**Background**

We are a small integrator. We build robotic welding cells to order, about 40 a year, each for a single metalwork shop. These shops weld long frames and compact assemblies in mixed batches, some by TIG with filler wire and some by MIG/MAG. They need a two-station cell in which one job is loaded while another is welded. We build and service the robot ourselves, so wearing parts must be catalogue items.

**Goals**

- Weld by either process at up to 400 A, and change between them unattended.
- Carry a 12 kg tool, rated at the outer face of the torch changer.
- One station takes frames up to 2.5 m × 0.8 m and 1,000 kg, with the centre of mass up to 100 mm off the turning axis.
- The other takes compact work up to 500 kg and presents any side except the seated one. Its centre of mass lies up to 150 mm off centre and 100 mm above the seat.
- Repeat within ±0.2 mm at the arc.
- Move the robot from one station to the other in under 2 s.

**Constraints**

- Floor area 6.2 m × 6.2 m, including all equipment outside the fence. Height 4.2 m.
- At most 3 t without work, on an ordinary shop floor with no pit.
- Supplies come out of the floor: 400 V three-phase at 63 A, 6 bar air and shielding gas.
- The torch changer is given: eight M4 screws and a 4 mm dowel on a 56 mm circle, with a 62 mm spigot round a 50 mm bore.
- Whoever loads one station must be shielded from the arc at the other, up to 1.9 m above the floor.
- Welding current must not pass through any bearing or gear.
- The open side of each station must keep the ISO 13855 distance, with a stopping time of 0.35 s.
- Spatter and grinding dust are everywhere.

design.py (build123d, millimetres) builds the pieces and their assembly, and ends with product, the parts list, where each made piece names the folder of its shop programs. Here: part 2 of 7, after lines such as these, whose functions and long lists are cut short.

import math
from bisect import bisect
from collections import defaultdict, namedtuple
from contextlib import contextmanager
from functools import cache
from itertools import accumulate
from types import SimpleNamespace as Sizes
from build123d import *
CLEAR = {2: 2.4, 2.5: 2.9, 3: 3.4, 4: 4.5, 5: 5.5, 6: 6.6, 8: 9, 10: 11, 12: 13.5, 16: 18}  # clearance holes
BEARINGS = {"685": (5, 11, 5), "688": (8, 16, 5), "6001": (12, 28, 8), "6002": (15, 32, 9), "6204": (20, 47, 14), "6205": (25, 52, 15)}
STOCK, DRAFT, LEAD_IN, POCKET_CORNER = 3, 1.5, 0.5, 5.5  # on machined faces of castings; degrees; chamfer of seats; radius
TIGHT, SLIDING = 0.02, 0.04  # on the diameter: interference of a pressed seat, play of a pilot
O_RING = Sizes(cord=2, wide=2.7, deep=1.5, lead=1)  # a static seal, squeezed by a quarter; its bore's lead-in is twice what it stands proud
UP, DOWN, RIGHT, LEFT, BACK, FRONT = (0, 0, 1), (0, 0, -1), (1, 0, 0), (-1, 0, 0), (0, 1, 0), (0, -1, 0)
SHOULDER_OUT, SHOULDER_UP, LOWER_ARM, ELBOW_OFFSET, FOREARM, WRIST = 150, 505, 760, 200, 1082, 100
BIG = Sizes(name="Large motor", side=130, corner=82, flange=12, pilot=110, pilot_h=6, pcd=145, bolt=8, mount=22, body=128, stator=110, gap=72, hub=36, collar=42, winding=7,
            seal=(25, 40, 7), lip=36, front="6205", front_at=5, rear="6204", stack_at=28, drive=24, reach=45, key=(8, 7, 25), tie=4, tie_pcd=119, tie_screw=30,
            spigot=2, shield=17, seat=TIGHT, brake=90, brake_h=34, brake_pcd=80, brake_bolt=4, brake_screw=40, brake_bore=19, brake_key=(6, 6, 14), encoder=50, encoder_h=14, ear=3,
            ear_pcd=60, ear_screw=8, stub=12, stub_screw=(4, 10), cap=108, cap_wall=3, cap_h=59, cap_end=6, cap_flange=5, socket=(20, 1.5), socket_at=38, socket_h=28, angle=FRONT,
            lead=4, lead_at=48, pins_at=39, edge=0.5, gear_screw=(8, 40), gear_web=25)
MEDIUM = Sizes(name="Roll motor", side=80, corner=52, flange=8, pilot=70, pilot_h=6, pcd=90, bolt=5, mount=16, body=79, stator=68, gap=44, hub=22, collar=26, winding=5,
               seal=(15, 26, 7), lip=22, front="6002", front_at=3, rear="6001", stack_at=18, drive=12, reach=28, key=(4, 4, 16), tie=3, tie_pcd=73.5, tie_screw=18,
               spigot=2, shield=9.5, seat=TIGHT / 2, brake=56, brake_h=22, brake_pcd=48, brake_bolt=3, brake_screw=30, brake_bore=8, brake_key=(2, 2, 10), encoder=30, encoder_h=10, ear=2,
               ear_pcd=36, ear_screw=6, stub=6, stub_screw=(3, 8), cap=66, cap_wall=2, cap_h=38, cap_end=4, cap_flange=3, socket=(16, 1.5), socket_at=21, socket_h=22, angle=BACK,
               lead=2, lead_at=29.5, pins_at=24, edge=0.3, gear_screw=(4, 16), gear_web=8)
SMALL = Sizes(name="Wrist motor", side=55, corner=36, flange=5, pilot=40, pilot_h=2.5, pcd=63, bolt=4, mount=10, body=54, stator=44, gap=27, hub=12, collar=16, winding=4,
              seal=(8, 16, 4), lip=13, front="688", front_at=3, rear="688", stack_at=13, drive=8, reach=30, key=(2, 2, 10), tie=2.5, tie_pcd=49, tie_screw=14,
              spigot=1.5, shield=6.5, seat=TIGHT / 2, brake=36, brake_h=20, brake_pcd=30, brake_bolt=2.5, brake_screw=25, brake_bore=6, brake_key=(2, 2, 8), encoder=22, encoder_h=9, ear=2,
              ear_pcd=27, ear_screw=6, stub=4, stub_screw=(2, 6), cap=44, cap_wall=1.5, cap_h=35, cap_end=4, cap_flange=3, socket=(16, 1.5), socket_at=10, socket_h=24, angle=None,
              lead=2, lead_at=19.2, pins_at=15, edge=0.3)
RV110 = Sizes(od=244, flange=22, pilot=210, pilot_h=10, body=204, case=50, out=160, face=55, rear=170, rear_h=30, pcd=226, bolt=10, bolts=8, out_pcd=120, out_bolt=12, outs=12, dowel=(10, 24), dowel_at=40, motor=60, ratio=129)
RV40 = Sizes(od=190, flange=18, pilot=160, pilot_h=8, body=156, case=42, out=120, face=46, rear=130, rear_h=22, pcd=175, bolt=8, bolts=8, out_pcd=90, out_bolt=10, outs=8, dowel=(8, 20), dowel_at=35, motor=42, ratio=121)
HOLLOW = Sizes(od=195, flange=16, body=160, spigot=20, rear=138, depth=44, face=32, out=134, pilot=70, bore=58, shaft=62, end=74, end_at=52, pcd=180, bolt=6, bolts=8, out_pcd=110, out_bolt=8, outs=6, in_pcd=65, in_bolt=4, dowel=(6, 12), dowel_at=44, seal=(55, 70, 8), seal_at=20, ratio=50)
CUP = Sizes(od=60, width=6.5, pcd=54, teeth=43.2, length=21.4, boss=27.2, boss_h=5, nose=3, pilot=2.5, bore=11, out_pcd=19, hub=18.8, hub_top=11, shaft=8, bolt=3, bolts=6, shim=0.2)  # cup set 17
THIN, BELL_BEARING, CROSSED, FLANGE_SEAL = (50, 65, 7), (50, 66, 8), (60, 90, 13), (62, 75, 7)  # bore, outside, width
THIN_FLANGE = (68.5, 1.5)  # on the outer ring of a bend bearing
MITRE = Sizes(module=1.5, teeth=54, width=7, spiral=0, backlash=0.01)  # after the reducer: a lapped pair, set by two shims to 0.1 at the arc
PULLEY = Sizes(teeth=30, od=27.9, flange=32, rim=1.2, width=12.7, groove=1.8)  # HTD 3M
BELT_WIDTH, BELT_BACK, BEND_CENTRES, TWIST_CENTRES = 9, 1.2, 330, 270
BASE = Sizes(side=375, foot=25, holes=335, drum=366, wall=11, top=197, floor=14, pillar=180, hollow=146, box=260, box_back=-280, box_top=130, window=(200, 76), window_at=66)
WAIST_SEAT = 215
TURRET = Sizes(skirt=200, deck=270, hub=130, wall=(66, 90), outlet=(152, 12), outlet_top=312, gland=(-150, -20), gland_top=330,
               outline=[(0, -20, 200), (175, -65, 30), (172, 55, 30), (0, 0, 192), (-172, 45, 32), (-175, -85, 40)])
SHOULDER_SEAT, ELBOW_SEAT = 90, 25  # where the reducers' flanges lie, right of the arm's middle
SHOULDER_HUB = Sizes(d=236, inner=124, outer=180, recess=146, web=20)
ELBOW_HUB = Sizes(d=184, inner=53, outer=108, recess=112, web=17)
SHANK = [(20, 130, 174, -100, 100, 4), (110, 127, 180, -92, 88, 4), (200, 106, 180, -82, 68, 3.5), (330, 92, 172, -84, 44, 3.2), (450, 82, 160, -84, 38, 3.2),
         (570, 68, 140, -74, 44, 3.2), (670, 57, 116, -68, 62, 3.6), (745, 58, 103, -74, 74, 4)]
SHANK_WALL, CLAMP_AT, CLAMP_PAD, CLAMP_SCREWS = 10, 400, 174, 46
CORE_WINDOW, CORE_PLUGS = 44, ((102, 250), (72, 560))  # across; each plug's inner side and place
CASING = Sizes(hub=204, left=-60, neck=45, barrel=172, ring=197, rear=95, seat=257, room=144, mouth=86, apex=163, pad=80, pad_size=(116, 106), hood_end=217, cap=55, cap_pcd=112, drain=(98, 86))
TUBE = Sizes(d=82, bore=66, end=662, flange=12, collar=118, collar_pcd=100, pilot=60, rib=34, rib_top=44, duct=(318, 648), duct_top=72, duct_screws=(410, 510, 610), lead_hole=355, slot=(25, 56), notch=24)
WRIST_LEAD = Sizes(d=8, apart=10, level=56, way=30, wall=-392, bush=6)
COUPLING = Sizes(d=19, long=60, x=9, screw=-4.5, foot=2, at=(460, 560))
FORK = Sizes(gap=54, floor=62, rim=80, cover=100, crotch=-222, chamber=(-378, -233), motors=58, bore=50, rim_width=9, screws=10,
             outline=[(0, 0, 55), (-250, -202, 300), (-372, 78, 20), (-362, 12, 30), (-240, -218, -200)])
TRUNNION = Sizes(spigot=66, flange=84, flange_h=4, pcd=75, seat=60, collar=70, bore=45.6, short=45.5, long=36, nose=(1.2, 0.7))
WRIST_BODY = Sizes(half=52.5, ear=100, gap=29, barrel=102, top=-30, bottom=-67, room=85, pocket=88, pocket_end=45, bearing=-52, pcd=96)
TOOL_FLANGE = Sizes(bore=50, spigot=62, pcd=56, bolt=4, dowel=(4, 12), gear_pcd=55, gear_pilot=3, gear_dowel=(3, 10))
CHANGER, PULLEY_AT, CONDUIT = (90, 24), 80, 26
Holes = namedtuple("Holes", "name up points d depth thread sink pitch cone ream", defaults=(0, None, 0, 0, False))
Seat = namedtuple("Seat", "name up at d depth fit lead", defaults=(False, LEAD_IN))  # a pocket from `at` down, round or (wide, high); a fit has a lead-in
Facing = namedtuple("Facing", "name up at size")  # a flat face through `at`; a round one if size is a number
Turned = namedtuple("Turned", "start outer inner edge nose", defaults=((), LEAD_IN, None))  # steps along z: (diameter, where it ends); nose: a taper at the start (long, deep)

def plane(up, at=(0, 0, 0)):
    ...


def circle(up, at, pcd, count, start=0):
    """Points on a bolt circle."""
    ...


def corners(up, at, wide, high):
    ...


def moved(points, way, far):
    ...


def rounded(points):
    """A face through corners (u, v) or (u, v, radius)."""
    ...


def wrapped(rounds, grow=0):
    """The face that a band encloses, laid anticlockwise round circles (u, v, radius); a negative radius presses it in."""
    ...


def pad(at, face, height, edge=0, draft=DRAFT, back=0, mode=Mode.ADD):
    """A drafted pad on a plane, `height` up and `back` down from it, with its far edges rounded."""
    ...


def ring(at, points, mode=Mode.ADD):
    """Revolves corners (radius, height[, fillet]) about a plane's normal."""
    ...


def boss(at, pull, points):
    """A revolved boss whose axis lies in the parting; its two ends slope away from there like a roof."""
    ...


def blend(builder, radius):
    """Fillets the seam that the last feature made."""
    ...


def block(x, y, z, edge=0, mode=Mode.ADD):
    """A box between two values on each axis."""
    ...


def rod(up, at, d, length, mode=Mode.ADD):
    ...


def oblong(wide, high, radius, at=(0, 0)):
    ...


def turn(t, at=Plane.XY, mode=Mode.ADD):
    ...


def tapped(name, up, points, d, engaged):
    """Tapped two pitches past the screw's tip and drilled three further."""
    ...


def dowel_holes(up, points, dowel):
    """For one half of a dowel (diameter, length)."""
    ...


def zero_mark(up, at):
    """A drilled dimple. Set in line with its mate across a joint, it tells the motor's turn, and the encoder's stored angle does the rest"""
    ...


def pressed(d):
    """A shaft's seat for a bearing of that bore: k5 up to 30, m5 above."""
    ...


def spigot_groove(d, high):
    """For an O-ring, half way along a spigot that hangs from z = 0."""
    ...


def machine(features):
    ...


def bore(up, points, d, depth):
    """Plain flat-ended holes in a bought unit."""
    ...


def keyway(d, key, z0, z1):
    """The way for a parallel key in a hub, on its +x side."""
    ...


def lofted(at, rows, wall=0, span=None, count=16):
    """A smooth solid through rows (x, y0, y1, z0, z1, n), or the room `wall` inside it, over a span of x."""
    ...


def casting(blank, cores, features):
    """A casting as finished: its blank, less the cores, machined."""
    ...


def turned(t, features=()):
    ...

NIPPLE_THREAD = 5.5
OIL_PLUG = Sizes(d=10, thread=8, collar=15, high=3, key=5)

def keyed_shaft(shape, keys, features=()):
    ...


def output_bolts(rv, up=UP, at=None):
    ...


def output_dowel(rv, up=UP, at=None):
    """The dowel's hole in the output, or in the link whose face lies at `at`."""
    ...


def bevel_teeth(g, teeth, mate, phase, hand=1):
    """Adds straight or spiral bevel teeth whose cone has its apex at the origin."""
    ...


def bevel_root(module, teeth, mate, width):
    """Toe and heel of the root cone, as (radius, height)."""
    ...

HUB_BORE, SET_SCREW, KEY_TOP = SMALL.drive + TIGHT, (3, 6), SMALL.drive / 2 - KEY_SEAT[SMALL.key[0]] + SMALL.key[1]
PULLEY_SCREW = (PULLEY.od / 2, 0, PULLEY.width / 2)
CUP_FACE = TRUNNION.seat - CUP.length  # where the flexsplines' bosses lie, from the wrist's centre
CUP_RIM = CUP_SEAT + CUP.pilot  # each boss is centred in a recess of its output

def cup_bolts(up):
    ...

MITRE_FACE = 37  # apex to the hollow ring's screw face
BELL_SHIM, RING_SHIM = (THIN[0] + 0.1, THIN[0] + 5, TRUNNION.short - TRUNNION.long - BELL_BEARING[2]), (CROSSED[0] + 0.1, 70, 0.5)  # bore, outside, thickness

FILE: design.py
GEAR_SEAT = WRIST_BODY.bearing + TOOL_FLANGE.gear_pilot  # the tool flange's inner end
GEAR_DOWEL = dowel_holes(UP, circle(UP, (0, 0, GEAR_SEAT), TOOL_FLANGE.gear_pcd, 1, 90), TOOL_FLANGE.gear_dowel)


def make_twist_ring_gear():
    """It is centred on the tool flange's bearing seat, and clamps the bearing's inner ring through its shim."""
    toe, heel = bevel_root(MITRE.module, MITRE.teeth, MITRE.teeth, MITRE.width)
    end, floor, hole, pilot = -WRIST_BODY.bearing - RING_SHIM[2], -GEAR_SEAT - 0.3, TOOL_FLANGE.bore / 2, (pressed(CROSSED[0]) + TIGHT / 2) / 2
    with BuildPart() as gear:
        ring(Plane.XY, [(hole, MITRE_FACE + 1), (hole + 0.5, MITRE_FACE), (toe[0] - 1.5, MITRE_FACE), toe, heel, (heel[0], heel[1] + 4), (35, heel[1] + 4), (35, end), (pilot, end), (pilot, floor), (hole, floor)])
        bevel_teeth(MITRE, MITRE.teeth, MITRE.teeth, 0)
        bore(UP, circle(UP, (0, 0, floor), TOOL_FLANGE.gear_pcd, 6), CLEAR[2.5], floor - MITRE_FACE)
        bore(UP, circle(UP, (0, 0, floor), TOOL_FLANGE.gear_pcd, 1, -90), TOOL_FLANGE.gear_dowel[0] + TIGHT, TOOL_FLANGE.gear_dowel[1] / 2)
    return gear.part


def make_pulley():
    p = PULLEY
    with BuildPart() as pulley:
        turn(Turned(0, [(p.flange, p.rim), (p.od, p.width - p.rim), (p.flange, p.width)], [(HUB_BORE, p.width)], 0.3))
        with BuildSketch(Plane.XY.offset(p.rim)):
            with PolarLocations(p.od / 2 - 0.3, p.teeth):
                Circle(p.groove / 2)
        extrude(amount=p.width - 2 * p.rim, mode=Mode.SUBTRACT)
        keyway(SMALL.drive, SMALL.key, 0, p.width)
        bore(RIGHT, [PULLEY_SCREW], SET_SCREW[0], PULLEY_SCREW[0] - KEY_TOP)
    return pulley.part


def make_belt(centres):
    """From a pulley at the origin to one on +x; its teeth lie in the grooves"""
    with BuildPart() as belt:
        with BuildSketch():
            with Locations((centres / 2, 0)):
                SlotCenterToCenter(centres, PULLEY.od + 2 * BELT_BACK)
                SlotCenterToCenter(centres, PULLEY.od, mode=Mode.SUBTRACT)
        extrude(amount=BELT_WIDTH / 2, both=True)
    return belt.part


def reducer_seats(rv, up, seat, mouth=0):
    """What a housing needs on the input side of a cycloidal reducer whose flange lies at `seat`."""
    at, way = Vector(seat), Vector(up)
    return [*[Seat("room for the flange", up, at + way * mouth, rv.od + 4, mouth)] * bool(mouth),
            Seat("room for the carrier", up, at, rv.rear + 6, rv.rear_h + 3), Seat("reducer pilot", up, at, rv.pilot, rv.pilot_h + 2, True, O_RING.lead),
            tapped("reducer threads", up, circle(up, seat, rv.pcd, rv.bolts, 180 / rv.bolts), rv.bolt, flange_screw(rv) - rv.flange)]


def grease_ways(up, ports, depth):
    """Inlet and vent of a reducer's grease room."""
    return Holes("grease ways", up, ports, 6, depth, NIPPLE_THREAD + 3)


def flange_screw(rv):
    return 5 * math.ceil((rv.flange + 1.3 * rv.bolt) / 5)


def motor_threads(up, face, m=BIG):
    return tapped("motor threads", up, circle(up, face, m.pcd, 4, 45), m.bolt, m.mount - m.flange)


def motor_seats(up, face, through):
    """Pilot and four threads for a large motor whose flange lies at `face`."""
    return [Seat("way for the shaft", up, face, BIG.pilot - 14, through), Seat("motor pilot", up, face, BIG.pilot, BIG.pilot_h + 1, True, O_RING.lead), motor_threads(up, face)]


def output_holes(rv, up, floor, web, sink=None):
    """Clearance holes for a reducer's output screws, from the side of their heads."""
    return Holes("output screw holes", up, output_bolts(rv, up, floor), CLEAR[rv.out_bolt], web + 0.5, 0, sink)


# ================================================================ base: z = 0 is its sole, on the waist axis
WAIST_OUTPUT = WAIST_SEAT - RV110.face
BASE_WEB = 20
BASE_BOLTS = corners(UP, (0, 0, BASE.foot), BASE.holes, BASE.holes)
PANEL_SCREWS = corners(FRONT, (0, BASE.box_back, BASE.window_at), BASE.window[0] + 28, BASE.window[1] + 20)
BATTERY_BOX = Sizes(long=150, wide=56, high=66, wall=3, screws=128)
BOARD = Sizes(long=100, wide=40, holes=(90, 30), stand=8, at=(-46, -250), plug=14, cell=-8, pegs=((-23.25, 6), (23.23, -6)))
BATTERY_SCREWS = circle(UP, (*BOARD.at, BASE.box_top), BATTERY_BOX.screws, 2)
BOARD_POSTS = corners(UP, (*BOARD.at, BASE.box_top), *BOARD.holes)
BATTERY_LEAD = (BOARD.at[0], BOARD.at[1] + BOARD.plug, BASE.box_top)
HOLDING_HOLES = Holes("holding holes", DOWN, circle(DOWN, (0, 0, WAIST_OUTPUT - BASE_WEB - 2), 64, 6, 30), 6, BASE_WEB + 9)  # they hold it on the mill, and lie outside the O-ring
BASE_DOWEL, BASE_DOWELS = (12, 30), [(170, -125, 0), (-170, 125, 0)]  # they locate the arm on its pedestal
BASE_MARK = zero_mark(BACK, (0, BASE.drum / 2 - 3.8, BASE.top - 7))
# The waist's two rolling loops: each line's diameter, its radius round the pillar and its place in the deck's gland; the angle of the clamp on the base's floor
LOOPS = {"Arm": Sizes(lines=[Sizes(d=16, r=146, x=-4), Sizes(d=6, r=159, x=9)], angle=-35), "Turret": Sizes(lines=[Sizes(d=14, r=112, x=0)], angle=200)}
LOOP_CLAMP = Sizes(level=35, screw=128, wide=20, wall=3, foot=6)
LOOP_SCREWS = [Vector(LOOP_CLAMP.screw, 0).rotate(Axis.Z, loop.angle) for loop in LOOPS.values()]
BASE_CUTS = [
    Facing("sole", DOWN, (0, -47, 0), (400, 490)),
    output_holes(RV110, DOWN, (0, 0, WAIST_OUTPUT - BASE_WEB), BASE_WEB + 7, (20, 0)),
    Holes("anchor holes", DOWN, moved(BASE_BOLTS, DOWN, BASE.foot), CLEAR[16], BASE.foot + STOCK + 1), dowel_holes(DOWN, BASE_DOWELS, BASE_DOWEL),
    tapped("loop clamp threads", DOWN, LOOP_SCREWS, 6, BASE.floor),
    Facing("rim", UP, (0, 0, BASE.top), BASE.drum + 4),
    Facing("pillar", UP, (0, 0, WAIST_OUTPUT + 3), BASE.pillar + 6),
    Seat("output pilot", UP, (0, 0, WAIST_OUTPUT + 3), RV110.out, 3, True), output_dowel(RV110, UP, (0, 0, WAIST_OUTPUT)),
    *(Seat("spot face", UP, p + Vector(UP) * STOCK, 30, STOCK) for p in BASE_BOLTS),
    Facing("battery pad", UP, (BOARD.at[0], BOARD.at[1] - 3, BASE.box_top), (164, 70)),
    tapped("battery box threads", UP, BATTERY_SCREWS, 5, 16), tapped("board threads", UP, BOARD_POSTS, 3, 5), Holes("battery lead hole", UP, [BATTERY_LEAD], 10, 28),
    Facing("connector face", FRONT, (0, BASE.box_back, BASE.box_top / 2), (BASE.box + 10, BASE.box_top + 10)),
    tapped("panel threads", FRONT, PANEL_SCREWS, 5, 9)]


@cache
def base_blank():
    r, sole = BASE.drum / 2, Plane.XY.offset(-STOCK)
    with BuildPart() as base:
        pad(sole, oblong(BASE.side, BASE.side, 24), BASE.foot + 2 * STOCK, 3)
        ring(Plane.XY, [(0, 10), (r, 10), (r - 4, BASE.top + STOCK), (0, BASE.top + STOCK)])
        blend(base, 4)
        pad(sole, oblong(BASE.box, 170, 8, (0, BASE.box_back - 5 + 85)), BASE.box_top + STOCK - 1, 5)
        blend(base, 4)
        pad(Plane.XY.offset(BASE.box_top - 12), oblong(152, 58, 6, BOARD.at), 12 + STOCK - 1)
    return base.part


@cache
def base_cores():
    r, pillar = BASE.drum / 2 - BASE.wall, BASE.pillar / 2
    with BuildPart() as room:  # the harness loops round the pillar
        ring(Plane.XY, [(pillar, BASE.floor, 6), (r, BASE.floor, 6), (r - 5, BASE.top + 45), (0, BASE.top + 45), (0, WAIST_OUTPUT + 6), (pillar - 2, WAIST_OUTPUT + 6)])
        pad(plane(FRONT, (0, -110, BASE.window_at)), oblong(*BASE.window, 12), 220, draft=0)
    with BuildPart() as hollow:
        ring(Plane.XY, [(0, -45), (BASE.hollow / 2 - 1, -45), (BASE.hollow / 2 + 2, -STOCK), (BASE.hollow / 2, WAIST_OUTPUT - BASE_WEB - 2, 3), (0, WAIST_OUTPUT - BASE_WEB - 2)])
    return [room.part, hollow.part]


def make_base():
    return casting(base_blank(), base_cores(), [HOLDING_HOLES, *BASE_CUTS, BASE_MARK])


def make_loop_clamp(which):
    """Grips the fixed end of a waist loop; x is the radius from the waist axis, z = 0 the base's floor."""
    c, lines = LOOP_CLAMP, LOOPS[which].lines
    across, axis = (-c.wide / 2, c.wide / 2), c.level - BASE.floor
    near, far = lines[0].r - lines[0].d / 2 - c.wall, lines[-1].r + lines[-1].d / 2 + c.wall
    with BuildPart() as clamp:
        block((near, far), across, (0, axis + lines[0].d / 2 + c.wall))
        block((min(near, c.screw - 7), max(far, c.screw + 7)), across, (0, c.foot))
        bore(UP, [(c.screw, 0, c.foot)], CLEAR[6], c.foot)
        for line in lines:
            bore(BACK, [(line.r, c.wide / 2, axis)], line.d, c.wide)
    return clamp.part


# Two rectangular connectors of size 16 B: an 82 x 35 cut-out, screws on 103 x 32. The changer's air comes in under them
PANEL = Sizes(wide=248, high=116, thick=5, socket=(82, 35), sockets=(-58, 58), level=10, screws=(103, 32), hood=66, air=(0, -26))
BULKHEAD = Sizes(d=12, pitch=1, flats=15, high=16, thread=14, bore=6)


def panel_face():
    """The connector panel, seen from outside."""
    with BuildSketch() as panel:
        RectangleRounded(PANEL.wide, PANEL.high, 5)
        with GridLocations(BASE.window[0] + 28, BASE.window[1] + 20, 2, 2):
            Circle(CLEAR[5] / 2, mode=Mode.SUBTRACT)
        with Locations([(x, PANEL.level) for x in PANEL.sockets]):
            RectangleRounded(*PANEL.socket, 3, mode=Mode.SUBTRACT)
    return panel.sketch.face()


def plate(face, thick, features=()):
    with BuildPart() as part:
        extrude(face, amount=thick, dir=UP)
        machine(features)
    return part.part


PANEL_HOLES = [tapped("socket threads", UP, [p for x in PANEL.sockets for p in corners(UP, (x, PANEL.level, PANEL.thick), *PANEL.screws)], 4, PANEL.thick),
               Holes("air thread", UP, [(*PANEL.air, PANEL.thick)], BULKHEAD.d, PANEL.thick + 5, PANEL.thick + 2, pitch=BULKHEAD.pitch)]


def make_connector_panel():
    return plate(panel_face(), PANEL.thick, PANEL_HOLES)


def make_base_connector():
    """A rectangular bulkhead socket with its latched hood."""
    with BuildPart() as plug:
        pad(Plane.XY, oblong(PANEL.screws[0] + 10, PANEL.screws[1] + 11, 4), 4, draft=0)
        pad(Plane.XY, oblong(PANEL.socket[0] - 2, PANEL.socket[1] - 2, 4), 0, 2, 0, 14)
        pad(Plane.XY, oblong(PANEL.screws[0] - 10, PANEL.screws[1] + 10, 6), PANEL.hood, 5, 0)
        bore(UP, corners(UP, (0, 0, 4), *PANEL.screws), CLEAR[4], 4)
    return plug.part


def make_battery_box():
    b = BATTERY_BOX
    size, at = (b.long, b.wide), BOARD.at
    with BuildPart() as box:
        pad(Plane.XY.offset(BASE.box_top), oblong(*size, 8, at), b.high, 6, 1)
        pad(Plane.XY.offset(BASE.box_top), oblong(size[0] - 40, size[1] - 2 * b.wall, 5, at), b.high - b.wall, 3, 1, mode=Mode.SUBTRACT)
        bore(UP, moved(BATTERY_SCREWS, UP, b.high), 11, b.high - 6)
        bore(UP, moved(BATTERY_SCREWS, UP, 6), CLEAR[5] + 0.3, 6)
    return box.part


def make_battery_board():
    with BuildPart() as board:
        with BuildSketch():
            Rectangle(BOARD.long, BOARD.wide)
            with GridLocations(*BOARD.holes, 2, 2):
                Circle(1.6, mode=Mode.SUBTRACT)
            with Locations([(x, BOARD.cell + y) for x, y in BOARD.pegs]):  # for the AA cell holder
                Circle(1.32, mode=Mode.SUBTRACT)
        extrude(amount=1.6)
    return board.part


def make_board_post():
    with BuildPart() as post:
        with BuildSketch():
            RegularPolygon(2.75, 6, major_radius=False)
        extrude(amount=BOARD.stand)
        rod(DOWN, (0, 0, 0), 3, 5)
        bore(UP, [(0, 0, BOARD.stand)], 3, 6)
    return post.part


# ================================================================ turret: in the base's coordinates
WAIST_MOTOR = WAIST_SEAT + RV110.motor
SHOULDER = (SHOULDER_OUT, SHOULDER_UP)
SHOULDER_FACE = SHOULDER_SEAT - RV110.motor
WAIST_PORTS = grease_ways(UP, [(-76, 0, WAIST_MOTOR), (0, -76, WAIST_MOTOR)], 30)
SHOULDER_PORTS = grease_ways(LEFT, [(SHOULDER_FACE, SHOULDER_OUT, SHOULDER_UP + z) for z in (-75, 75)], 30)
WAIST_PAD = Facing("waist motor pad", UP, (0, 0, WAIST_MOTOR), 2 * BIG.corner + 4)
WAIST_MOUTH = Seat("waist motor's lead-in", UP, WAIST_PAD.at, BIG.pilot, BIG.pilot_h, True, O_RING.lead)
TURRET_CUTS = [
    Facing("gate", DOWN, (0, -216, TURRET.skirt + 1), (200, 34)),
    *reducer_seats(RV110, DOWN, (0, 0, WAIST_SEAT), WAIST_SEAT - TURRET.skirt),
    Seat("waist motor pilot", DOWN, (0, 0, WAIST_SEAT + RV110.rear_h + 3), BIG.pilot, 31, True), WAIST_PAD, WAIST_MOUTH,
    tapped("waist motor threads", DOWN, circle(DOWN, (0, 0, WAIST_SEAT + RV110.rear_h + 3), BIG.pcd, 4, 45), BIG.bolt, 28), WAIST_PORTS,
    Facing("shoulder face", RIGHT, (SHOULDER_SEAT, *SHOULDER), 2 * TURRET.hub + 6),
    *reducer_seats(RV110, RIGHT, (SHOULDER_SEAT, *SHOULDER)),
    Facing("shoulder motor pad", LEFT, (SHOULDER_FACE, *SHOULDER), 180),
    *motor_seats(LEFT, (SHOULDER_FACE, *SHOULDER), 30), SHOULDER_PORTS]
TURRET_MARKS = [zero_mark(BACK, (0, TURRET.outline[3][2] - 0.2, TURRET.skirt + 7)), zero_mark(BACK, (SHOULDER_SEAT - 6, SHOULDER_OUT + TURRET.hub - 0.3, SHOULDER_UP))]


@cache
def turret_blank():
    t, deck = TURRET, Plane.XY.offset(TURRET.deck - 10)
    with BuildPart() as turret:
        pad(Plane.XY.offset(t.skirt), wrapped(t.outline), t.deck - t.skirt, 8)
        pad(deck, Face(Wire.make_circle(BIG.corner + 1)), WAIST_MOTOR + STOCK - t.deck + 10)
        blend(turret, 6)
        pad(deck, oblong(120, 124, 14, (t.outlet[0] - 16, 0)), t.outlet_top - t.deck + 10, 8)
        blend(turret, 3)
        pad(deck, oblong(66, 96, 14, t.gland), t.gland_top - t.deck + 10, 8)
        blend(turret, 8)
        cheek = wrapped([(*SHOULDER, t.hub - 4), (-22, t.deck - 16, 12), (132, t.deck - 16, 12)])
        pad(Plane.YZ.offset(sum(t.wall) / 2), cheek, (t.wall[1] - t.wall[0]) / 2 - 1, 4, back=(t.wall[1] - t.wall[0]) / 2 - 1)
        ring(plane(RIGHT, (0, *SHOULDER)), [(0, SHOULDER_FACE - STOCK), (85, SHOULDER_FACE - STOCK), (87, 47, 8), (93, 56, 6), (103, 63, 6), (t.hub - 1, 64, 5), (t.hub, SHOULDER_SEAT + STOCK), (0, SHOULDER_SEAT + STOCK)])
        blend(turret, 6)
        pad(Plane.YZ.offset(t.wall[0] + 6), wrapped([(SHOULDER_OUT, SHOULDER_UP - 60, 44), (100, t.deck - 12, 14), (150, t.deck - 12, 14)]), 0, 6, back=32)
    return turret.part


@cache
def turret_cores():
    t = TURRET
    with BuildPart() as ways:  # the groove for the harness, and its two ways up through the deck
        ring(Plane.XY, [(132, t.skirt - 40), (172, t.skirt - 40), (173, t.skirt), (172, t.deck - 14, 8), (132, t.deck - 14, 8), (131, t.skirt)])
        for at, top in ((t.outlet, t.outlet_top), (t.gland, t.gland_top)):
            ring(plane(UP, (*at, 0)), [(0, t.deck - 40), (18, t.deck - 40), (16.5, top + 30), (0, top + 30)])
    with BuildPart() as waist:
        ring(Plane.XY, [(0, t.skirt - 40), (RV110.rear / 2 - 1, t.skirt - 40), (RV110.rear / 2, t.skirt), (RV110.rear / 2 - 1, WAIST_SEAT + RV110.rear_h), (45, WAIST_SEAT + RV110.rear_h), (43, WAIST_MOTOR + 30), (0, WAIST_MOTOR + 30)])
    with BuildPart() as shoulder:
        ring(plane(RIGHT, (0, *SHOULDER)), [(0, 0), (45, 0), (45, SHOULDER_SEAT - RV110.rear_h), (RV110.rear / 2, SHOULDER_SEAT - RV110.rear_h), (RV110.rear / 2, SHOULDER_SEAT + 25), (0, SHOULDER_SEAT + 25)])
    return [ways.part, waist.part, shoulder.part]


DECK_GLAND = Sizes(d=40, high=22, spigot=31, deep=14, flange=6, screws=54, grip=20)
GLAND_SEATS = {"Arm": (*TURRET.outlet, TURRET.outlet_top), "Turret": (*TURRET.gland, TURRET.gland_top)}
GLAND_THREADS = [tapped("gland threads", UP, circle(UP, seat, DECK_GLAND.screws, 2, 90), 5, 10) for seat in GLAND_SEATS.values()]


def make_deck_gland(which):
    """Grips the moving end of a waist loop at its way through the deck, and the arm's conduit too. It is split, so that the plugs pass"""
    g = DECK_GLAND
    with BuildPart() as gland:
        turn(Turned(-g.deep, [(g.spigot, 0), (g.d, g.high)], (), 1))
        pad(Plane.XY, oblong(g.d + 2, g.screws + 14, 14), g.flange, draft=0)
        bore(UP, circle(UP, (0, 0, g.flange), g.screws, 2, 90), CLEAR[5], g.flange)
        for line in LOOPS[which].lines:
            bore(UP, [(line.x, 0, g.high)], line.d, g.high + g.deep)
        if which == "Arm":
            bore(UP, [(0, 0, g.high)], CONDUIT, g.grip)
    return gland.part


def make_turret():
    return casting(turret_blank(), turret_cores(), [*TURRET_CUTS, *GLAND_THREADS, *TURRET_MARKS])


# ================================================================ lower arm: the shoulder axis is x, the elbow axis lies above it
ALONG_ARM = Plane(origin=(0, 0, 0), x_dir=UP, z_dir=BACK)
HUBS = [(SHOULDER_HUB, RV110, SHOULDER_SEAT, 0), (ELBOW_HUB, RV40, ELBOW_SEAT, LOWER_ARM)]
CLAMP_HOLES = [(CLAMP_PAD, y * CLAMP_SCREWS / 2, CLAMP_AT) for y in (-1, 1)]
LOWER_ARM_CUTS = [
    *(f for hub, rv, seat, z in HUBS for f in (
        Facing("hub rim", LEFT, (hub.inner, 0, z), hub.d + 4), Seat("skirt", LEFT, (hub.inner, 0, z), rv.body + 6, seat + rv.face - 3 - hub.inner),
        Seat("output pilot", LEFT, (seat + rv.face - 3, 0, z), rv.out, 3, True), output_dowel(rv, LEFT, (seat + rv.face, 0, z)))),
    *(f for hub, rv, seat, z in HUBS for f in (
        Seat("screw recess", RIGHT, (hub.outer + 6, 0, z), hub.recess, hub.outer + 6 - seat - rv.face - hub.web), output_holes(rv, RIGHT, (seat + rv.face + hub.web, 0, z), hub.web))),
    Facing("clamp pad", RIGHT, (CLAMP_PAD, 0, CLAMP_AT), (76, 46)), tapped("clamp threads", RIGHT, CLAMP_HOLES, 6, 10),
    *(zero_mark(up, (hub.inner + 7, up[1] * hub.d / 2, z)) for (hub, _, _, z), up in zip(HUBS, (BACK, FRONT)))]


@cache
def lower_arm_blank():
    with BuildPart() as arm:
        add(lofted(ALONG_ARM, SHANK))
        for hub, _, _, z in HUBS:
            r = hub.d / 2
            boss(plane(RIGHT, (0, 0, z)), BACK, [(0, hub.inner - 5), (r, hub.inner - 5), (r, hub.outer + 3, 16), (0, hub.outer + 3)])
        pad(plane(RIGHT, (CLAMP_PAD - 26, 0, CLAMP_AT)), oblong(68, 38, 18), 26 + STOCK, draft=0)
        blend(arm, 8)
    return arm.part


@cache
def lower_arm_cores():
    with BuildPart() as room:
        add(lofted(ALONG_ARM, SHANK, SHANK_WALL, (150, 650), 12))
        for _, z in CORE_PLUGS:
            ring(plane(RIGHT, (0, 0, z)), [(0, 20), (CORE_WINDOW / 2, 22), (CORE_WINDOW / 2, 120), (0, 120)])
    return [room.part]


def make_lower_arm():
    return casting(lower_arm_blank(), lower_arm_cores(), LOWER_ARM_CUTS)


def make_core_plug():
    return turned(Turned(0, [(CORE_WINDOW + 2, 7)], (), 1))


CLAMP_HIGH = 40


def make_conduit_clamp():
    """DIN 3015 pipe clamp with its cover plate."""
    with BuildPart() as clamp:
        pad(Plane.XY, oblong(CLAMP_SCREWS + 18, 32, 6), CLAMP_HIGH, 3, 0)
        rod(BACK, (0, -20, CLAMP_HIGH / 2), CONDUIT + 0.4, 40, Mode.SUBTRACT)
        bore(UP, circle(UP, (0, 0, CLAMP_HIGH), CLAMP_SCREWS, 2), CLEAR[6], CLAMP_HIGH)
    return clamp.part


# ================================================================ elbow casing: the elbow axis is x, the roll axis runs along y above it
ELBOW_FACE = ELBOW_SEAT - RV40.motor
ROLL_SEAT, ROLL_REAR, ROLL_PAD = (0, CASING.seat, ELBOW_OFFSET), (0, CASING.rear, ELBOW_OFFSET), (CASING.pad, CASING.apex, ELBOW_OFFSET)
HOOD_SCREWS = corners(RIGHT, ROLL_PAD, CASING.pad_size[0] - 22, CASING.pad_size[1] - 22)
CAP_SCREWS = circle(FRONT, ROLL_REAR, CASING.cap_pcd, 4, 45)
ELBOW_PORTS = grease_ways(LEFT, [(ELBOW_FACE, 0, z) for z in (-73, 73)], RV40.motor - RV40.pilot_h - 2)
# With the forearm level, oil is pumped in at the drain in the neck until it stands at the level plug on the roll axis; the ring gear then dips in every pose
ROLL_PORTS = [Holes(name, LEFT, [p], OIL_PLUG.d, 23, 18, (OIL_PLUG.collar + 3, 0))
              for name, p in (("oil level hole", (1.5 - CASING.barrel / 2, CASING.apex, ELBOW_OFFSET)), ("oil drain", (-CASING.neck - 3, *CASING.drain)))]
CASING_MARKS = [zero_mark(FRONT, (ELBOW_SEAT + 2, 0.8 - CASING.hub / 2, 0)), zero_mark(LEFT, (-CASING.ring / 2, CASING.seat - 7, ELBOW_OFFSET))]
CASING_CUTS = [
    *reducer_seats(RV40, RIGHT, (ELBOW_SEAT, 0, 0), CASING.neck - ELBOW_SEAT),
    Facing("roll motor pad", RIGHT, ROLL_PAD, (CASING.pad_size[0] + 4, CASING.pad_size[1] + 4)), Seat("roll motor pilot", RIGHT, ROLL_PAD, MEDIUM.pilot, 20, True, O_RING.lead),
    motor_threads(RIGHT, ROLL_PAD, MEDIUM), tapped("hood threads", RIGHT, HOOD_SCREWS, 5, 10),
    Seat("room for the elbow motor", LEFT, (CASING.left, 0, 0), 172, ELBOW_FACE - CASING.left), *motor_seats(LEFT, (ELBOW_FACE, 0, 0), 20), ELBOW_PORTS, *ROLL_PORTS,
    Facing("roll face", BACK, ROLL_SEAT, CASING.ring + 4), Seat("roll unit pilot", BACK, ROLL_SEAT, HOLLOW.body, HOLLOW.spigot + 1, True, O_RING.lead),
    tapped("roll unit threads", BACK, circle(BACK, ROLL_SEAT, HOLLOW.pcd, HOLLOW.bolts, 180 / HOLLOW.bolts), HOLLOW.bolt, flange_screw(HOLLOW) - HOLLOW.flange),
    Facing("rear face", FRONT, ROLL_REAR, 138), Seat("cap pilot", FRONT, ROLL_REAR, CASING.mouth, 18, True, O_RING.lead), tapped("cap threads", FRONT, CAP_SCREWS, 5, 10)]
ROLL_AXIS = plane(BACK, (0, 0, ELBOW_OFFSET))


@cache
def casing_blank():
    c = CASING
    with BuildPart() as casing:
        ring(Plane.YZ, [(0, c.left), (c.hub / 2 - 2, c.left, 7), (c.hub / 2, 0), (c.hub / 2 - 1, ELBOW_SEAT + 10, 2), (0, ELBOW_SEAT + 10)])
        pad(Plane.YZ, wrapped([(14, 14, 74), (175, 150, 44), (135, 165, 32), (36, 172, -66)]), c.neck - 1, 14, back=c.neck + 4)
        blend(casing, 12)
        boss(ROLL_AXIS, RIGHT, [(0, c.rear - 4), (66, c.rear - 4), (c.barrel / 2, c.rear + 32, 30), (c.barrel / 2, c.seat - 34, 4), (c.ring / 2, c.seat - 24, 5), (c.ring / 2, c.seat + 5), (0, c.seat + 5)])
        pad(plane(RIGHT, (0, c.apex, ELBOW_OFFSET)), oblong(c.pad_size[0] + 4, c.pad_size[1] + 4, 16), c.pad + 6)
        for side in (-1, 1):  # lugs for a user's bracket, left undrilled
            pad(plane(RIGHT, (0, c.apex + 40 * side, ELBOW_OFFSET + 76)), oblong(24, 44, 9), 26, 4, back=26)
            blend(casing, 6)
    return casing.part


@cache
def casing_cores():
    c = CASING
    with BuildPart() as gears:
        ring(ROLL_AXIS, [(0, c.rear - 45), (c.mouth / 2 - STOCK, c.rear - 43), (c.mouth / 2 - STOCK, c.rear + 16), (60, c.rear + 16, 8), (c.room / 2, c.rear + 36, 12), (c.room / 2, c.seat - HOLLOW.spigot - 2),
                         (HOLLOW.body / 2 - STOCK, c.seat - HOLLOW.spigot + 2), (HOLLOW.body / 2 - STOCK, c.seat + 48), (0, c.seat + 52)])
        pad(Plane.YZ, wrapped([(96, 92, 22), (168, 150, 26), (140, 160, 18)]), c.neck - 14, 8, back=c.neck - 10)
    with BuildPart() as elbow:
        ring(Plane.YZ, [(0, c.left - 30), (81, c.left - 30), (83, c.left), (82, ELBOW_FACE - STOCK), (45, ELBOW_FACE - STOCK), (45, ELBOW_SEAT - RV40.rear_h), (RV40.rear / 2, ELBOW_SEAT - RV40.rear_h),
                        (RV40.rear / 2, ELBOW_SEAT + STOCK), (94, ELBOW_SEAT + STOCK), (92, ELBOW_SEAT + 55), (0, ELBOW_SEAT + 55)])
    return [gears.part, elbow.part]


def make_casing():
    return casting(casing_blank(), casing_cores(), [*CASING_CUTS, *CASING_MARKS])


LINER = Sizes(d=56, bore=TOOL_FLANGE.bore, end=CASING.seat + HOLLOW.face + 2, seat=16, track=16, nose=(5, 1.8))  # DIN 3760 lead-in of 20 degrees
CAP_FLANGE = 10
REAR_CAP = Turned(-8, [(CASING.mouth - SLIDING, 0), (132, CAP_FLANGE), (92, CASING.rear - CASING.cap - 14), (76, CASING.rear - CASING.cap)],
                  [(LINER.d + 0.1, LINER.seat), (LINER.bore, CASING.rear - CASING.cap - 6), (LINER.bore + 8, CASING.rear - CASING.cap)], 1)
REAR_CAP_GROOVE = spigot_groove(CASING.mouth, -REAR_CAP.start)
REAR_CAP_HOLES = [Holes("screw holes", UP, circle(UP, (0, 0, CAP_FLANGE), CASING.cap_pcd, 4, 45), CLEAR[5], CAP_FLANGE + 0.5)]
LINER_LENGTH = LINER.end - CASING.rear + LINER.seat
LINER_SHAPE = Turned(0, [(HOLLOW.seal[0], LINER.track), (LINER.d, LINER_LENGTH)], [(LINER.bore, LINER_LENGTH)], 0, LINER.nose)


def make_rear_cap():
    with BuildPart() as cap:
        turn(REAR_CAP)
        turn(REAR_CAP_GROOVE, mode=Mode.SUBTRACT)
        machine(REAR_CAP_HOLES)
    return cap.part


def make_liner():
    """Keeps the cables off the roll unit's spinning shaft; a lip seal on its turned, hard-anodised end shuts the bevel gears' oil room"""
    return turned(LINER_SHAPE)


HOOD_INLET, HOOD_OUTLET = (190, CASING.apex - 14, ELBOW_OFFSET - 84), (168, CASING.apex - CASING.pad_size[0] / 2, ELBOW_OFFSET - 10)
CONDUIT_GLAND = Sizes(d=32, pitch=1.5, flats=38, high=26, thread=12, bore=CONDUIT, nut=(36, 4))
SNOUT = Sizes(side=50, high=45, room=43, floor=5)


def make_motor_hood():
    """Covers the roll motor and its plug; a gland holds the conduit in its snout."""
    c, at, long = CASING, plane(RIGHT, ROLL_PAD), CASING.hood_end - CASING.pad
    with BuildPart() as hood:
        pad(at, oblong(*c.pad_size, 15), long, 12)
        pad(plane(UP, HOOD_INLET), oblong(SNOUT.side, SNOUT.side, 12), SNOUT.high, draft=0)
        pad(at, oblong(c.pad_size[0] - 8, c.pad_size[1] - 8, 11), long - 4, 8, mode=Mode.SUBTRACT)
        for p in HOOD_SCREWS:
            rod(RIGHT, p, 17, long - 4)
        bore(RIGHT, moved(HOOD_SCREWS, RIGHT, long), 11, long - 10)
        bore(RIGHT, moved(HOOD_SCREWS, RIGHT, 10), CLEAR[5] + 0.3, 10)
        bore(FRONT, [HOOD_OUTLET], 32, 12)
        bore(DOWN, [HOOD_INLET], CONDUIT_GLAND.d + 0.5, SNOUT.floor)
        bore(DOWN, moved([HOOD_INLET], UP, SNOUT.floor), SNOUT.room, SNOUT.high)
    return hood.part


# ================================================================ forearm tube: along z from the roll unit's output face, its rib toward -y
TUBE_START = CASING.seat + HOLLOW.face
TUBE_LENGTH = TUBE.end - TUBE_START
TUBE_ENDS = [Turned(-3, [(HOLLOW.pilot - SLIDING, 0), (HOLLOW.out, TUBE.flange)], (), 0.3), Turned(TUBE_LENGTH - TUBE.flange, [(TUBE.collar, TUBE_LENGTH), (TUBE.pilot + 14 - SLIDING, TUBE_LENGTH + 3)], (), 0.3)]
COLLAR_BOLTS = 6
DUCT_SCREWS = [(0, -TUBE.rib_top, y - TUBE_START) for y in TUBE.duct_screws]
COUPLING_SCREWS = [(side * COUPLING.screw, -TUBE.rib_top, y - TUBE_START) for side, y in zip((1, -1), COUPLING.at)]
COLLAR_HOLES = Holes("collar screw holes", UP, circle(UP, (0, 0, TUBE_LENGTH), TUBE.collar_pcd, COLLAR_BOLTS), CLEAR[6], TUBE.flange + 0.5)
TUBE_HOLES = [
    output_holes(HOLLOW, DOWN, (0, 0, 0), TUBE.flange), output_dowel(HOLLOW, DOWN, (0, 0, 0)), zero_mark(LEFT, (-HOLLOW.out / 2, 0, TUBE.flange / 2)), COLLAR_HOLES,
    tapped("coupling threads", FRONT, COUPLING_SCREWS, 4, 12), tapped("duct threads", FRONT, DUCT_SCREWS, 5, 12)]

@cache
def tube_blank():
    end = TUBE_LENGTH
    with BuildPart() as tube:
        rod(UP, (0, 0, 0), TUBE.d, end)
        for d, z0, z1 in ((HOLLOW.out, -7, TUBE.flange + 4), (TUBE.collar, end - TUBE.flange - 4, end + 7)):
            boss(Plane.XY, BACK, [(0, z0), (d / 2 + 2, z0), (d / 2 + 2, z1), (0, z1)])
        pad(plane(FRONT, (0, 0, end / 2)), oblong(TUBE.rib, end - 2 * TUBE.flange - 24, 8), TUBE.rib_top, 2)
        blend(tube, 4)
        deep = TUBE.collar / 2 + 3 - TUBE.rib_top  # the leads are laid into an open notch of the collar
        pad(plane(BACK, (0, -TUBE.collar / 2 - 4, end)), Face.make_rect(TUBE.notch, 4 * TUBE.flange), deep, 4, mode=Mode.SUBTRACT)
    return tube.part


@cache
def tube_cores():
    with BuildPart() as room:
        ring(Plane.XY, [(0, -62), (TUBE.pilot / 2, -60), (TUBE.pilot / 2, 20), (TUBE.bore / 2, 30), (TUBE.bore / 2, TUBE_LENGTH - 30), (TUBE.pilot / 2, TUBE_LENGTH - 20),
                        (TUBE.pilot / 2, TUBE_LENGTH + 60), (0, TUBE_LENGTH + 62)])
        pad(plane(FRONT, (0, 0, TUBE.lead_hole - TUBE_START)), oblong(*TUBE.slot, 11), TUBE.rib_top + 22)
    return [room.part]


def make_forearm_tube():
    with BuildPart() as tube:
        add(tube_blank())
        add(tube_cores(), mode=Mode.SUBTRACT)
        for end, z0, z1, inner in ((TUBE_ENDS[0], -10, TUBE.flange + 6, 1), (TUBE_ENDS[1], TUBE_LENGTH - TUBE.flange - 6, TUBE_LENGTH + 10, -1)):
            with BuildPart(mode=Mode.SUBTRACT):  # both flanges are turned all over
                rod(UP, (0, 0, z0), 150, z1 - z0)
                turn(end, mode=Mode.SUBTRACT)
                rod(UP, (0, 0, z1 - 7 if inner > 0 else z0), TUBE.d + 6, 7, Mode.SUBTRACT)
        machine(TUBE_HOLES)
    return tube.part


def make_duct_cover():
    """The raised cover over the wrist's harness, in the tube's coordinates."""
    y0, y1 = (y - TUBE_START for y in TUBE.duct)
    at, high = plane(FRONT, (0, -30, (y0 + y1) / 2)), TUBE.duct_top - 30
    with BuildPart() as cover:
        pad(at, oblong(46, y1 - y0, 10), high, 7, 2)
        pad(at, oblong(40, y1 - y0 - 6, 7), high - 3, 4, 2, mode=Mode.SUBTRACT)
        block((-TUBE.notch / 2, TUBE.notch / 2), (-WRIST_LEAD.level - WRIST_LEAD.d / 2 - 2, 0), (y1 - 10, y1 + 1), mode=Mode.SUBTRACT)
        block((-18, 18), (-TUBE.rib_top - 1.5, 0), (y0 - 1, y1 + 1), mode=Mode.SUBTRACT)
        rod(UP, (0, 0, 0), TUBE.d + 3, TUBE_LENGTH, Mode.SUBTRACT)
        rod(UP, (0, 0, y1 - 6), TUBE.d + 9, 10, Mode.SUBTRACT)
        for p in DUCT_SCREWS:
            rod(FRONT, p, 14, TUBE.duct_top - TUBE.rib_top - 2)
        bore(FRONT, moved(DUCT_SCREWS, FRONT, TUBE.duct_top - TUBE.rib_top), 10, TUBE.duct_top - TUBE.rib_top - 20)
        bore(FRONT, moved(DUCT_SCREWS, FRONT, 20), CLEAR[5] + 0.3, 20)
    return cover.part


def make_lead_coupling():
    """A keyed in-line plug and socket along y, in its screw-down clip."""
    c, axis = COUPLING, WRIST_LEAD.level - TUBE.rib_top
    with BuildPart() as coupling:
        turn(Turned(-c.long / 2, [(c.d - 5, 8 - c.long / 2), (c.d, c.long / 2 - 8), (c.d - 5, c.long / 2)]), plane(BACK, (c.x, 0, axis)))
        block((c.screw - 4, c.x + 4), (-6, 6), (0, c.foot))
        block((c.x - 4, c.x + 4), (-6, 6), (0, axis))
        bore(UP, [(c.screw, 0, c.foot)], CLEAR[4], c.foot)
    return coupling.part


def make_lead_bush():
    """Shuts the fork's way round the two leads; the slit that lets it go over them is not drawn."""
    w = WRIST_LEAD
    with BuildPart() as bush:
        turn(Turned(0, [(w.way + 0.4, w.bush)], (), 1))
        bore(UP, circle(UP, (0, 0, w.bush), w.apart, 2), w.d, w.bush)
    return bush.part


# ================================================================ fork: the origin is the wrist's centre, the bend axis is x
COLLAR_FACE = (0, TUBE.end - FOREARM, 0)
SIDES = {-1: (LEFT, BEND_CENTRES), 1: (RIGHT, TWIST_CENTRES)}  # the left cheek drives the bend, the right one the twist
MOTOR_PLATE = Sizes(wide=58, top=27, low=48, thick=4, screws=(-19, 0, 19), screws_at=-41, slot=4)


def motor_place(side):
    return -math.sqrt(SIDES[side][1] ** 2 - FORK.motors ** 2)


def cover_screws(side, x):
    rim = wrapped(FORK.outline, -3 - FORK.rim_width / 2).outer_wire()
    return [(side * x, round(p.X, 1), round(p.Y, 1)) for p in (rim.position_at(k / FORK.screws) for k in range(FORK.screws))]


def plate_screws(side, x):
    return [(side * x, motor_place(side) + y, FORK.motors + MOTOR_PLATE.screws_at) for y in MOTOR_PLATE.screws]


def fork_cuts(side):
    up, floor = SIDES[side][0], (side * FORK.floor, 0, 0)
    return [Facing("cover face", up, (side * FORK.rim, -170, 20), (470, 170)),
            Seat("trunnion face", up, (side * (FORK.floor + STOCK), 0, 0), TRUNNION.flange + 2, STOCK), Seat("trunnion bore", up, floor, TRUNNION.spigot, 10, True),
            Seat("motor plate face", up, (side * (FORK.floor + STOCK), motor_place(side), 47), (MOTOR_PLATE.wide + 6, 77), STOCK),
            tapped("trunnion threads", up, circle(up, floor, TRUNNION.pcd, 6, 30), 4, 8), tapped("motor plate threads", up, plate_screws(side, FORK.floor), 4, 8),
            tapped("cover threads", up, cover_screws(side, FORK.rim), 4, 8)]


FORK_CUTS = [*fork_cuts(1), *fork_cuts(-1), Facing("collar face", FRONT, COLLAR_FACE, TUBE.collar + 4), Seat("collar pilot", FRONT, COLLAR_FACE, TUBE.pilot + 14, 4, True),
             tapped("collar threads", FRONT, circle(FRONT, COLLAR_FACE, TUBE.collar_pcd, COLLAR_BOLTS), 6, 13),
             Seat("way for the plugs", FRONT, (0, COLLAR_FACE[1], WRIST_LEAD.level), WRIST_LEAD.way, FORK.chamber[0] - COLLAR_FACE[1] + 1)]
FORK_MARK = zero_mark(BACK, (FORK.gap + 5, FORK.outline[0][2] - 1.5, 0))


@cache
def fork_blank():
    face = COLLAR_FACE[1]
    with BuildPart() as fork:
        pad(Plane.YZ, wrapped(FORK.outline), FORK.rim + STOCK, back=FORK.rim + STOCK)
        ring(plane(BACK), [(0, face - 5), (TUBE.collar / 2, face - 2), (TUBE.collar / 2, face + 36, 14), (33, face + 70, 20), (33, FORK.crotch + 20), (0, FORK.crotch + 22)])
        blend(fork, 8)
    return fork.part


@cache
def fork_cores():
    with BuildPart() as middle:  # the gap between the cheeks, and the way for the tool's leads
        pad(Plane.XY.offset(-120), rounded([(-FORK.gap, 100), (-FORK.gap, FORK.crotch, 44), (FORK.gap, FORK.crotch, 44), (FORK.gap, 100)]), 260, draft=0)
        ring(plane(BACK), [(0, COLLAR_FACE[1] - 52), (FORK.bore / 2, COLLAR_FACE[1] - 50), (FORK.bore / 2, FORK.crotch + 30), (0, FORK.crotch + 30)])
    with BuildPart() as sides:  # both belt pockets, and the motors' chamber between them
        for side in SIDES:
            deep = FORK.rim + 30 - FORK.floor - 2
            pad(Plane.YZ.offset(side * (FORK.floor + 2)), wrapped(FORK.outline, -FORK.rim_width - 2), deep * (side > 0), draft=0, back=deep * (side < 0))
        pad(Plane.YZ, oblong(FORK.chamber[1] - FORK.chamber[0], SMALL.side + 4, 5, (sum(FORK.chamber) / 2, FORK.motors + 0.5)), FORK.floor + 3, draft=0, back=FORK.floor + 3)
    return [middle.part, sides.part]


def make_fork():
    return casting(fork_blank(), fork_cores(), [*FORK_CUTS, FORK_MARK])


COVER_WALL, COVER_SEAT = 4.5, 8  # the screws' heads stand this far from the rim


def cover_cuts(side):
    up = SIDES[side][0]
    return [Facing("rim", SIDES[-side][0], (side * FORK.rim, -170, 20), (470, 170)),
            Holes("screw holes", up, cover_screws(side, FORK.cover), CLEAR[4], FORK.cover - FORK.rim + 0.5, 0, (7.6, FORK.cover - FORK.rim - COVER_SEAT))]


def cover_pad(side, inset, out, edge, inward=0):
    """The fork's outline, drafted both ways from the cover's raw rim."""
    with BuildPart() as cover:
        high, back = (out, inward)[::side]
        pad(Plane.YZ.offset(side * (FORK.rim - STOCK)), wrapped(FORK.outline, -inset), high, edge, back=back)
    return cover.part


def cover_blank(side):
    return cover_pad(side, 2, FORK.cover - FORK.rim + STOCK, 6)


def cover_cores(side):
    return [cover_pad(side, FORK.rim_width + 3, FORK.cover - FORK.rim + STOCK - COVER_WALL, 2, 25)]


def make_belt_cover(side):
    return casting(cover_blank(side), cover_cores(side), cover_cuts(side))


def motor_plate_face():
    p = MOTOR_PLATE
    with BuildSketch() as face:
        add(oblong(p.wide, p.top + p.low, 6, (0, (p.top - p.low) / 2)))
        Circle(SMALL.pilot / 2 + 0.2, mode=Mode.SUBTRACT)
        with Locations([(y, p.screws_at) for y in p.screws]):  # the slots tension the belt
            SlotCenterToCenter(p.slot, CLEAR[4], mode=Mode.SUBTRACT)
    return face.sketch.face()


MOTOR_PLATE_HOLES = [tapped("motor threads", UP, circle(UP, (0, 0, MOTOR_PLATE.thick), SMALL.pcd, 4, 45), SMALL.bolt, MOTOR_PLATE.thick)]


def make_motor_plate():
    return plate(motor_plate_face(), MOTOR_PLATE.thick, MOTOR_PLATE_HOLES)


# ================================================================ wrist: trunnions, caps and shafts run along z, outward from the wrist's centre
# The long trunnion's shoulder locates the wrist. The shim on the short one is the gauged gap, 0.25 to 1, plus 0.02, which preloads both bend bearings.
PRELOAD_SHIM = (*BELL_SHIM[:2], 0.5)


def trunnion_shape(end):
    """Its seat is g5 and slides through the inner rings; the outer rings are the tight ones."""
    t, top, shoulder = TRUNNION, FORK.floor + TRUNNION.flange_h, WRIST_BODY.half + PRELOAD_SHIM[2] * (end == TRUNNION.short)
    return Turned(end, [(THIN[0] - TIGHT, shoulder), (THIN[0] + 5, FORK.gap), (t.spigot - TIGHT, FORK.floor), (t.flange, top), (t.spigot, t.collar)], [(t.bore, t.seat), (CUP.od, t.collar)], 0.3, t.nose)


TRUNNION_HOLES = [Holes("flange holes", UP, circle(UP, (0, 0, FORK.floor + TRUNNION.flange_h), TRUNNION.pcd, 6, 30), CLEAR[4], TRUNNION.flange_h + 0.5),
                  tapped("jacking threads", UP, circle(UP, (0, 0, FORK.floor + TRUNNION.flange_h), TRUNNION.pcd, 2), 4, TRUNNION.flange_h),
                  Holes("spline threads", UP, circle(UP, (0, 0, TRUNNION.seat), CUP.pcd, CUP.bolts), CUP.bolt, 5.4, 4.6)]


def make_trunnion(end):
    return turned(trunnion_shape(end), TRUNNION_HOLES)


SPLINE_TOP = TRUNNION.seat + CUP.width
# Both input bearings have C3 clearance and only their inner rings are tight. The 688 locates the shaft: it lies between two spacers and is bonded in the cap. The 685 floats.
INPUT_SPACER = (CUP.shaft + 0.1, 10, 2)
INPUT_BEARING = TRUNNION.seat + CUP.hub_top + INPUT_SPACER[2]
# The trunnion's one bore centres both the circular spline and the input cap.
INPUT_CAP = Turned(SPLINE_TOP, [(CUP.od - TIGHT, SPLINE_TOP + 6), (30, PULLEY_AT - 1)], [(CUP.teeth + 2, SPLINE_TOP + 2), (CUP.hub + 3, INPUT_BEARING), (BEARINGS["688"][1] + TIGHT, INPUT_BEARING + 5), (12.5, PULLEY_AT - 1)], 0.3)
INPUT_CAP_HOLES = [Holes("screw holes", UP, circle(UP, (0, 0, SPLINE_TOP + 6), CUP.pcd, CUP.bolts), CLEAR[CUP.bolt], 6.5)]
INPUT_SHAFT = Turned(CUP_FACE, [(pressed(5), CUP_FACE + 5), (6.5, TRUNNION.seat - 4), (11, TRUNNION.seat - 1), (CUP.shaft + SMALL.seat, TRUNNION.seat + CUP.hub_top),
                                (pressed(CUP.shaft), PULLEY_AT - 1), (CUP.shaft, PULLEY_AT + PULLEY.width)], (), 0.3)
INPUT_KEYS = [(SMALL.key, CUP.shaft, TRUNNION.seat + 5.5), (SMALL.key, CUP.shaft, PULLEY_AT + 6)]


def make_input_cap():
    return turned(INPUT_CAP, INPUT_CAP_HOLES)


def make_input_shaft():
    return keyed_shaft(INPUT_SHAFT, INPUT_KEYS)


BARREL_END, GUARD = (0, 0, WRIST_BODY.bottom), Sizes(wall=3, gasket=0.5, slot=1, bore=44, sleeve=-45, ring=-41.5, neck=48, pilot=82, pilot_h=2)
SLEEVE_SEAL = Sizes(root=47, wide=2.2, groove=2.4, lip=0.04, step=47.5)  # PTFE hardly stretches, so its groove is half open: it slips over a low step
GUARD_SCREWS = [(0, y * (WRIST_BODY.barrel + WRIST_BODY.room) / 4, WRIST_BODY.top) for y in (-1, 1)]
POCKET_END = Facing("pocket end", LEFT, (WRIST_BODY.pocket_end, 0, 0), WRIST_BODY.pocket - 4)
WRIST_PORTS = [grease_ways(up, [(0, up[1] * WRIST_BODY.barrel / 2, -45)], 14)._replace(thread=11) for up in (BACK, FRONT)]
WRIST_MARK = zero_mark(BACK, (WRIST_BODY.half - 5, WRIST_BODY.ear / 2, 0))
SLEEVE_PILOT = Seat("sleeve pilot", DOWN, (0, 0, WRIST_BODY.top - GUARD.pilot_h), GUARD.pilot, GUARD.pilot_h + GUARD.gasket)
WRIST_CUTS = [
    *(f for side, (up, _) in SIDES.items() for f in (
        Facing("ear face", up, (side * WRIST_BODY.half, 0, 0), WRIST_BODY.ear + 4),
        Seat("room for the bearing's flange", up, (side * WRIST_BODY.half, 0, 0), THIN_FLANGE[0] + 0.5, THIN_FLANGE[1]),
        Seat("bearing seat", up, (side * (WRIST_BODY.half - THIN_FLANGE[1]), 0, 0), THIN[1] - TIGHT, WRIST_BODY.half - THIN_FLANGE[1] - CUP_RIM, True))),
    Seat("flexspline pilot", LEFT, (-CUP_RIM, 0, 0), CUP.boss, CUP.pilot, True), tapped("flexspline threads", LEFT, cup_bolts(LEFT), CUP.bolt, 10.5), POCKET_END,
    Facing("barrel end", DOWN, BARREL_END, WRIST_BODY.barrel + 4), Seat("room for the ring gear", DOWN, BARREL_END, WRIST_BODY.room, WRIST_BODY.top - GUARD.pilot_h - WRIST_BODY.bottom),
    Seat("bearing seat", DOWN, BARREL_END, CROSSED[1] - TIGHT / 2, WRIST_BODY.bearing - WRIST_BODY.bottom, True), SLEEVE_PILOT,
    tapped("retainer threads", DOWN, circle(DOWN, BARREL_END, WRIST_BODY.pcd, 6, 30), 3, 6), tapped("guard threads", UP, GUARD_SCREWS, 3, 6)]


@cache
def wrist_blank():
    w = WRIST_BODY
    with BuildPart() as wrist:
        boss(Plane.YZ, BACK, [(0, -w.half - 4), (w.ear / 2, -w.half - 4), (w.ear / 2, w.half + 4), (0, w.half + 4)])
        ring(Plane.XY, [(0, w.bottom - 5), (w.barrel / 2, w.bottom - 2), (w.barrel / 2, w.top - 1), (w.barrel / 2 - 1, w.top), (0, w.top)])
    return wrist.part


@cache
def wrist_cores():
    w = WRIST_BODY
    with BuildPart() as room:  # the gap for the tool's leads, the barrel's bore, and the pocket for the twist pinion
        block((-w.gap, w.gap), (-75, 75), (w.top, 85))
        ring(Plane.XY, [(0, w.bottom - 42), (w.room / 2 - 2.5, w.bottom - 40), (w.room / 2 - 2.5, w.top), (0, w.top)])
        block((-w.gap, w.gap), (-32, 32), (w.top - 5, w.top + 5))
        ring(Plane.YZ, [(0, 0), (w.pocket / 2, 0), (w.pocket / 2, w.pocket_end - 2), (0, w.pocket_end - 2)])
    return [room.part]


def make_wrist_body():
    return casting(wrist_blank(), wrist_cores(), [*WRIST_CUTS, *WRIST_PORTS, WRIST_MARK])


GUARD_FLOOR = WRIST_BODY.top + GUARD.gasket
SEAL_SLEEVE = Turned(GUARD.sleeve, [(SLEEVE_SEAL.step, GUARD.ring), (TOOL_FLANGE.bore - 0.4, WRIST_BODY.top - GUARD.pilot_h), (GUARD.pilot - SLIDING, GUARD_FLOOR), (GUARD.neck, GUARD_FLOOR + GUARD.wall)], [(GUARD.bore, GUARD_FLOOR + GUARD.wall)], 0.4)
SLEEVE_GROOVE = Turned(GUARD.ring - SLEEVE_SEAL.groove / 2, [(TOOL_FLANGE.bore + 2, GUARD.ring + SLEEVE_SEAL.groove / 2)], [(SLEEVE_SEAL.root, GUARD.ring + SLEEVE_SEAL.groove / 2)], 0)
SLEEVE_FLATS = [Seat("flat", UP, (side * (WRIST_BODY.gap - GUARD.slot + 16), 0, GUARD_FLOOR), (32, 76), GUARD.pilot_h + 1) for side in SIDES]


def make_seal_sleeve():
    """Carries the lip seal that runs in the ring gear's ground bore. Its flange is centred in the barrel, in a pilot that is bored with the bearing's seat"""
    with BuildPart() as sleeve:
        turn(SEAL_SLEEVE)
        turn(SLEEVE_GROOVE, mode=Mode.SUBTRACT)
        machine(SLEEVE_FLATS)
    return sleeve.part


def make_sleeve_seal():
    """Its U opens upward, to the grease."""
    s = SLEEVE_SEAL
    root, lip, half = s.root / 2, TOOL_FLANGE.bore / 2 + s.lip, s.wide / 2
    with BuildPart() as seal:
        ring(Plane.XY, [(root, -half), (lip - 0.25, -half), (lip, half - 0.5), (lip, half), (lip - 0.4, half), (lip - 0.55, -0.3), (root + 0.4, -0.3), (root + 0.4, half), (root, half)])
    return seal.part


def make_gear_guard():
    """Shuts the mitre gears' grease room; the seal's sleeve is bonded under its floor"""
    w, g = WRIST_BODY, GUARD
    floor, half = GUARD_FLOOR, w.gap - g.slot
    with BuildPart() as guard:
        rod(UP, (0, 0, floor), w.barrel - 1, g.wall)
        rod(LEFT, (half, 0, 0), w.ear - 2, g.wall - 0.2)
        block((-half, half), (-60, 60), (floor, 60), mode=Mode.INTERSECT)
        bore(UP, [(0, 0, floor + g.wall)], g.neck + 0.3, g.wall)
        bore(UP, moved(GUARD_SCREWS, UP, g.gasket + g.wall), CLEAR[3] + 0.3, g.wall)
    return guard.part
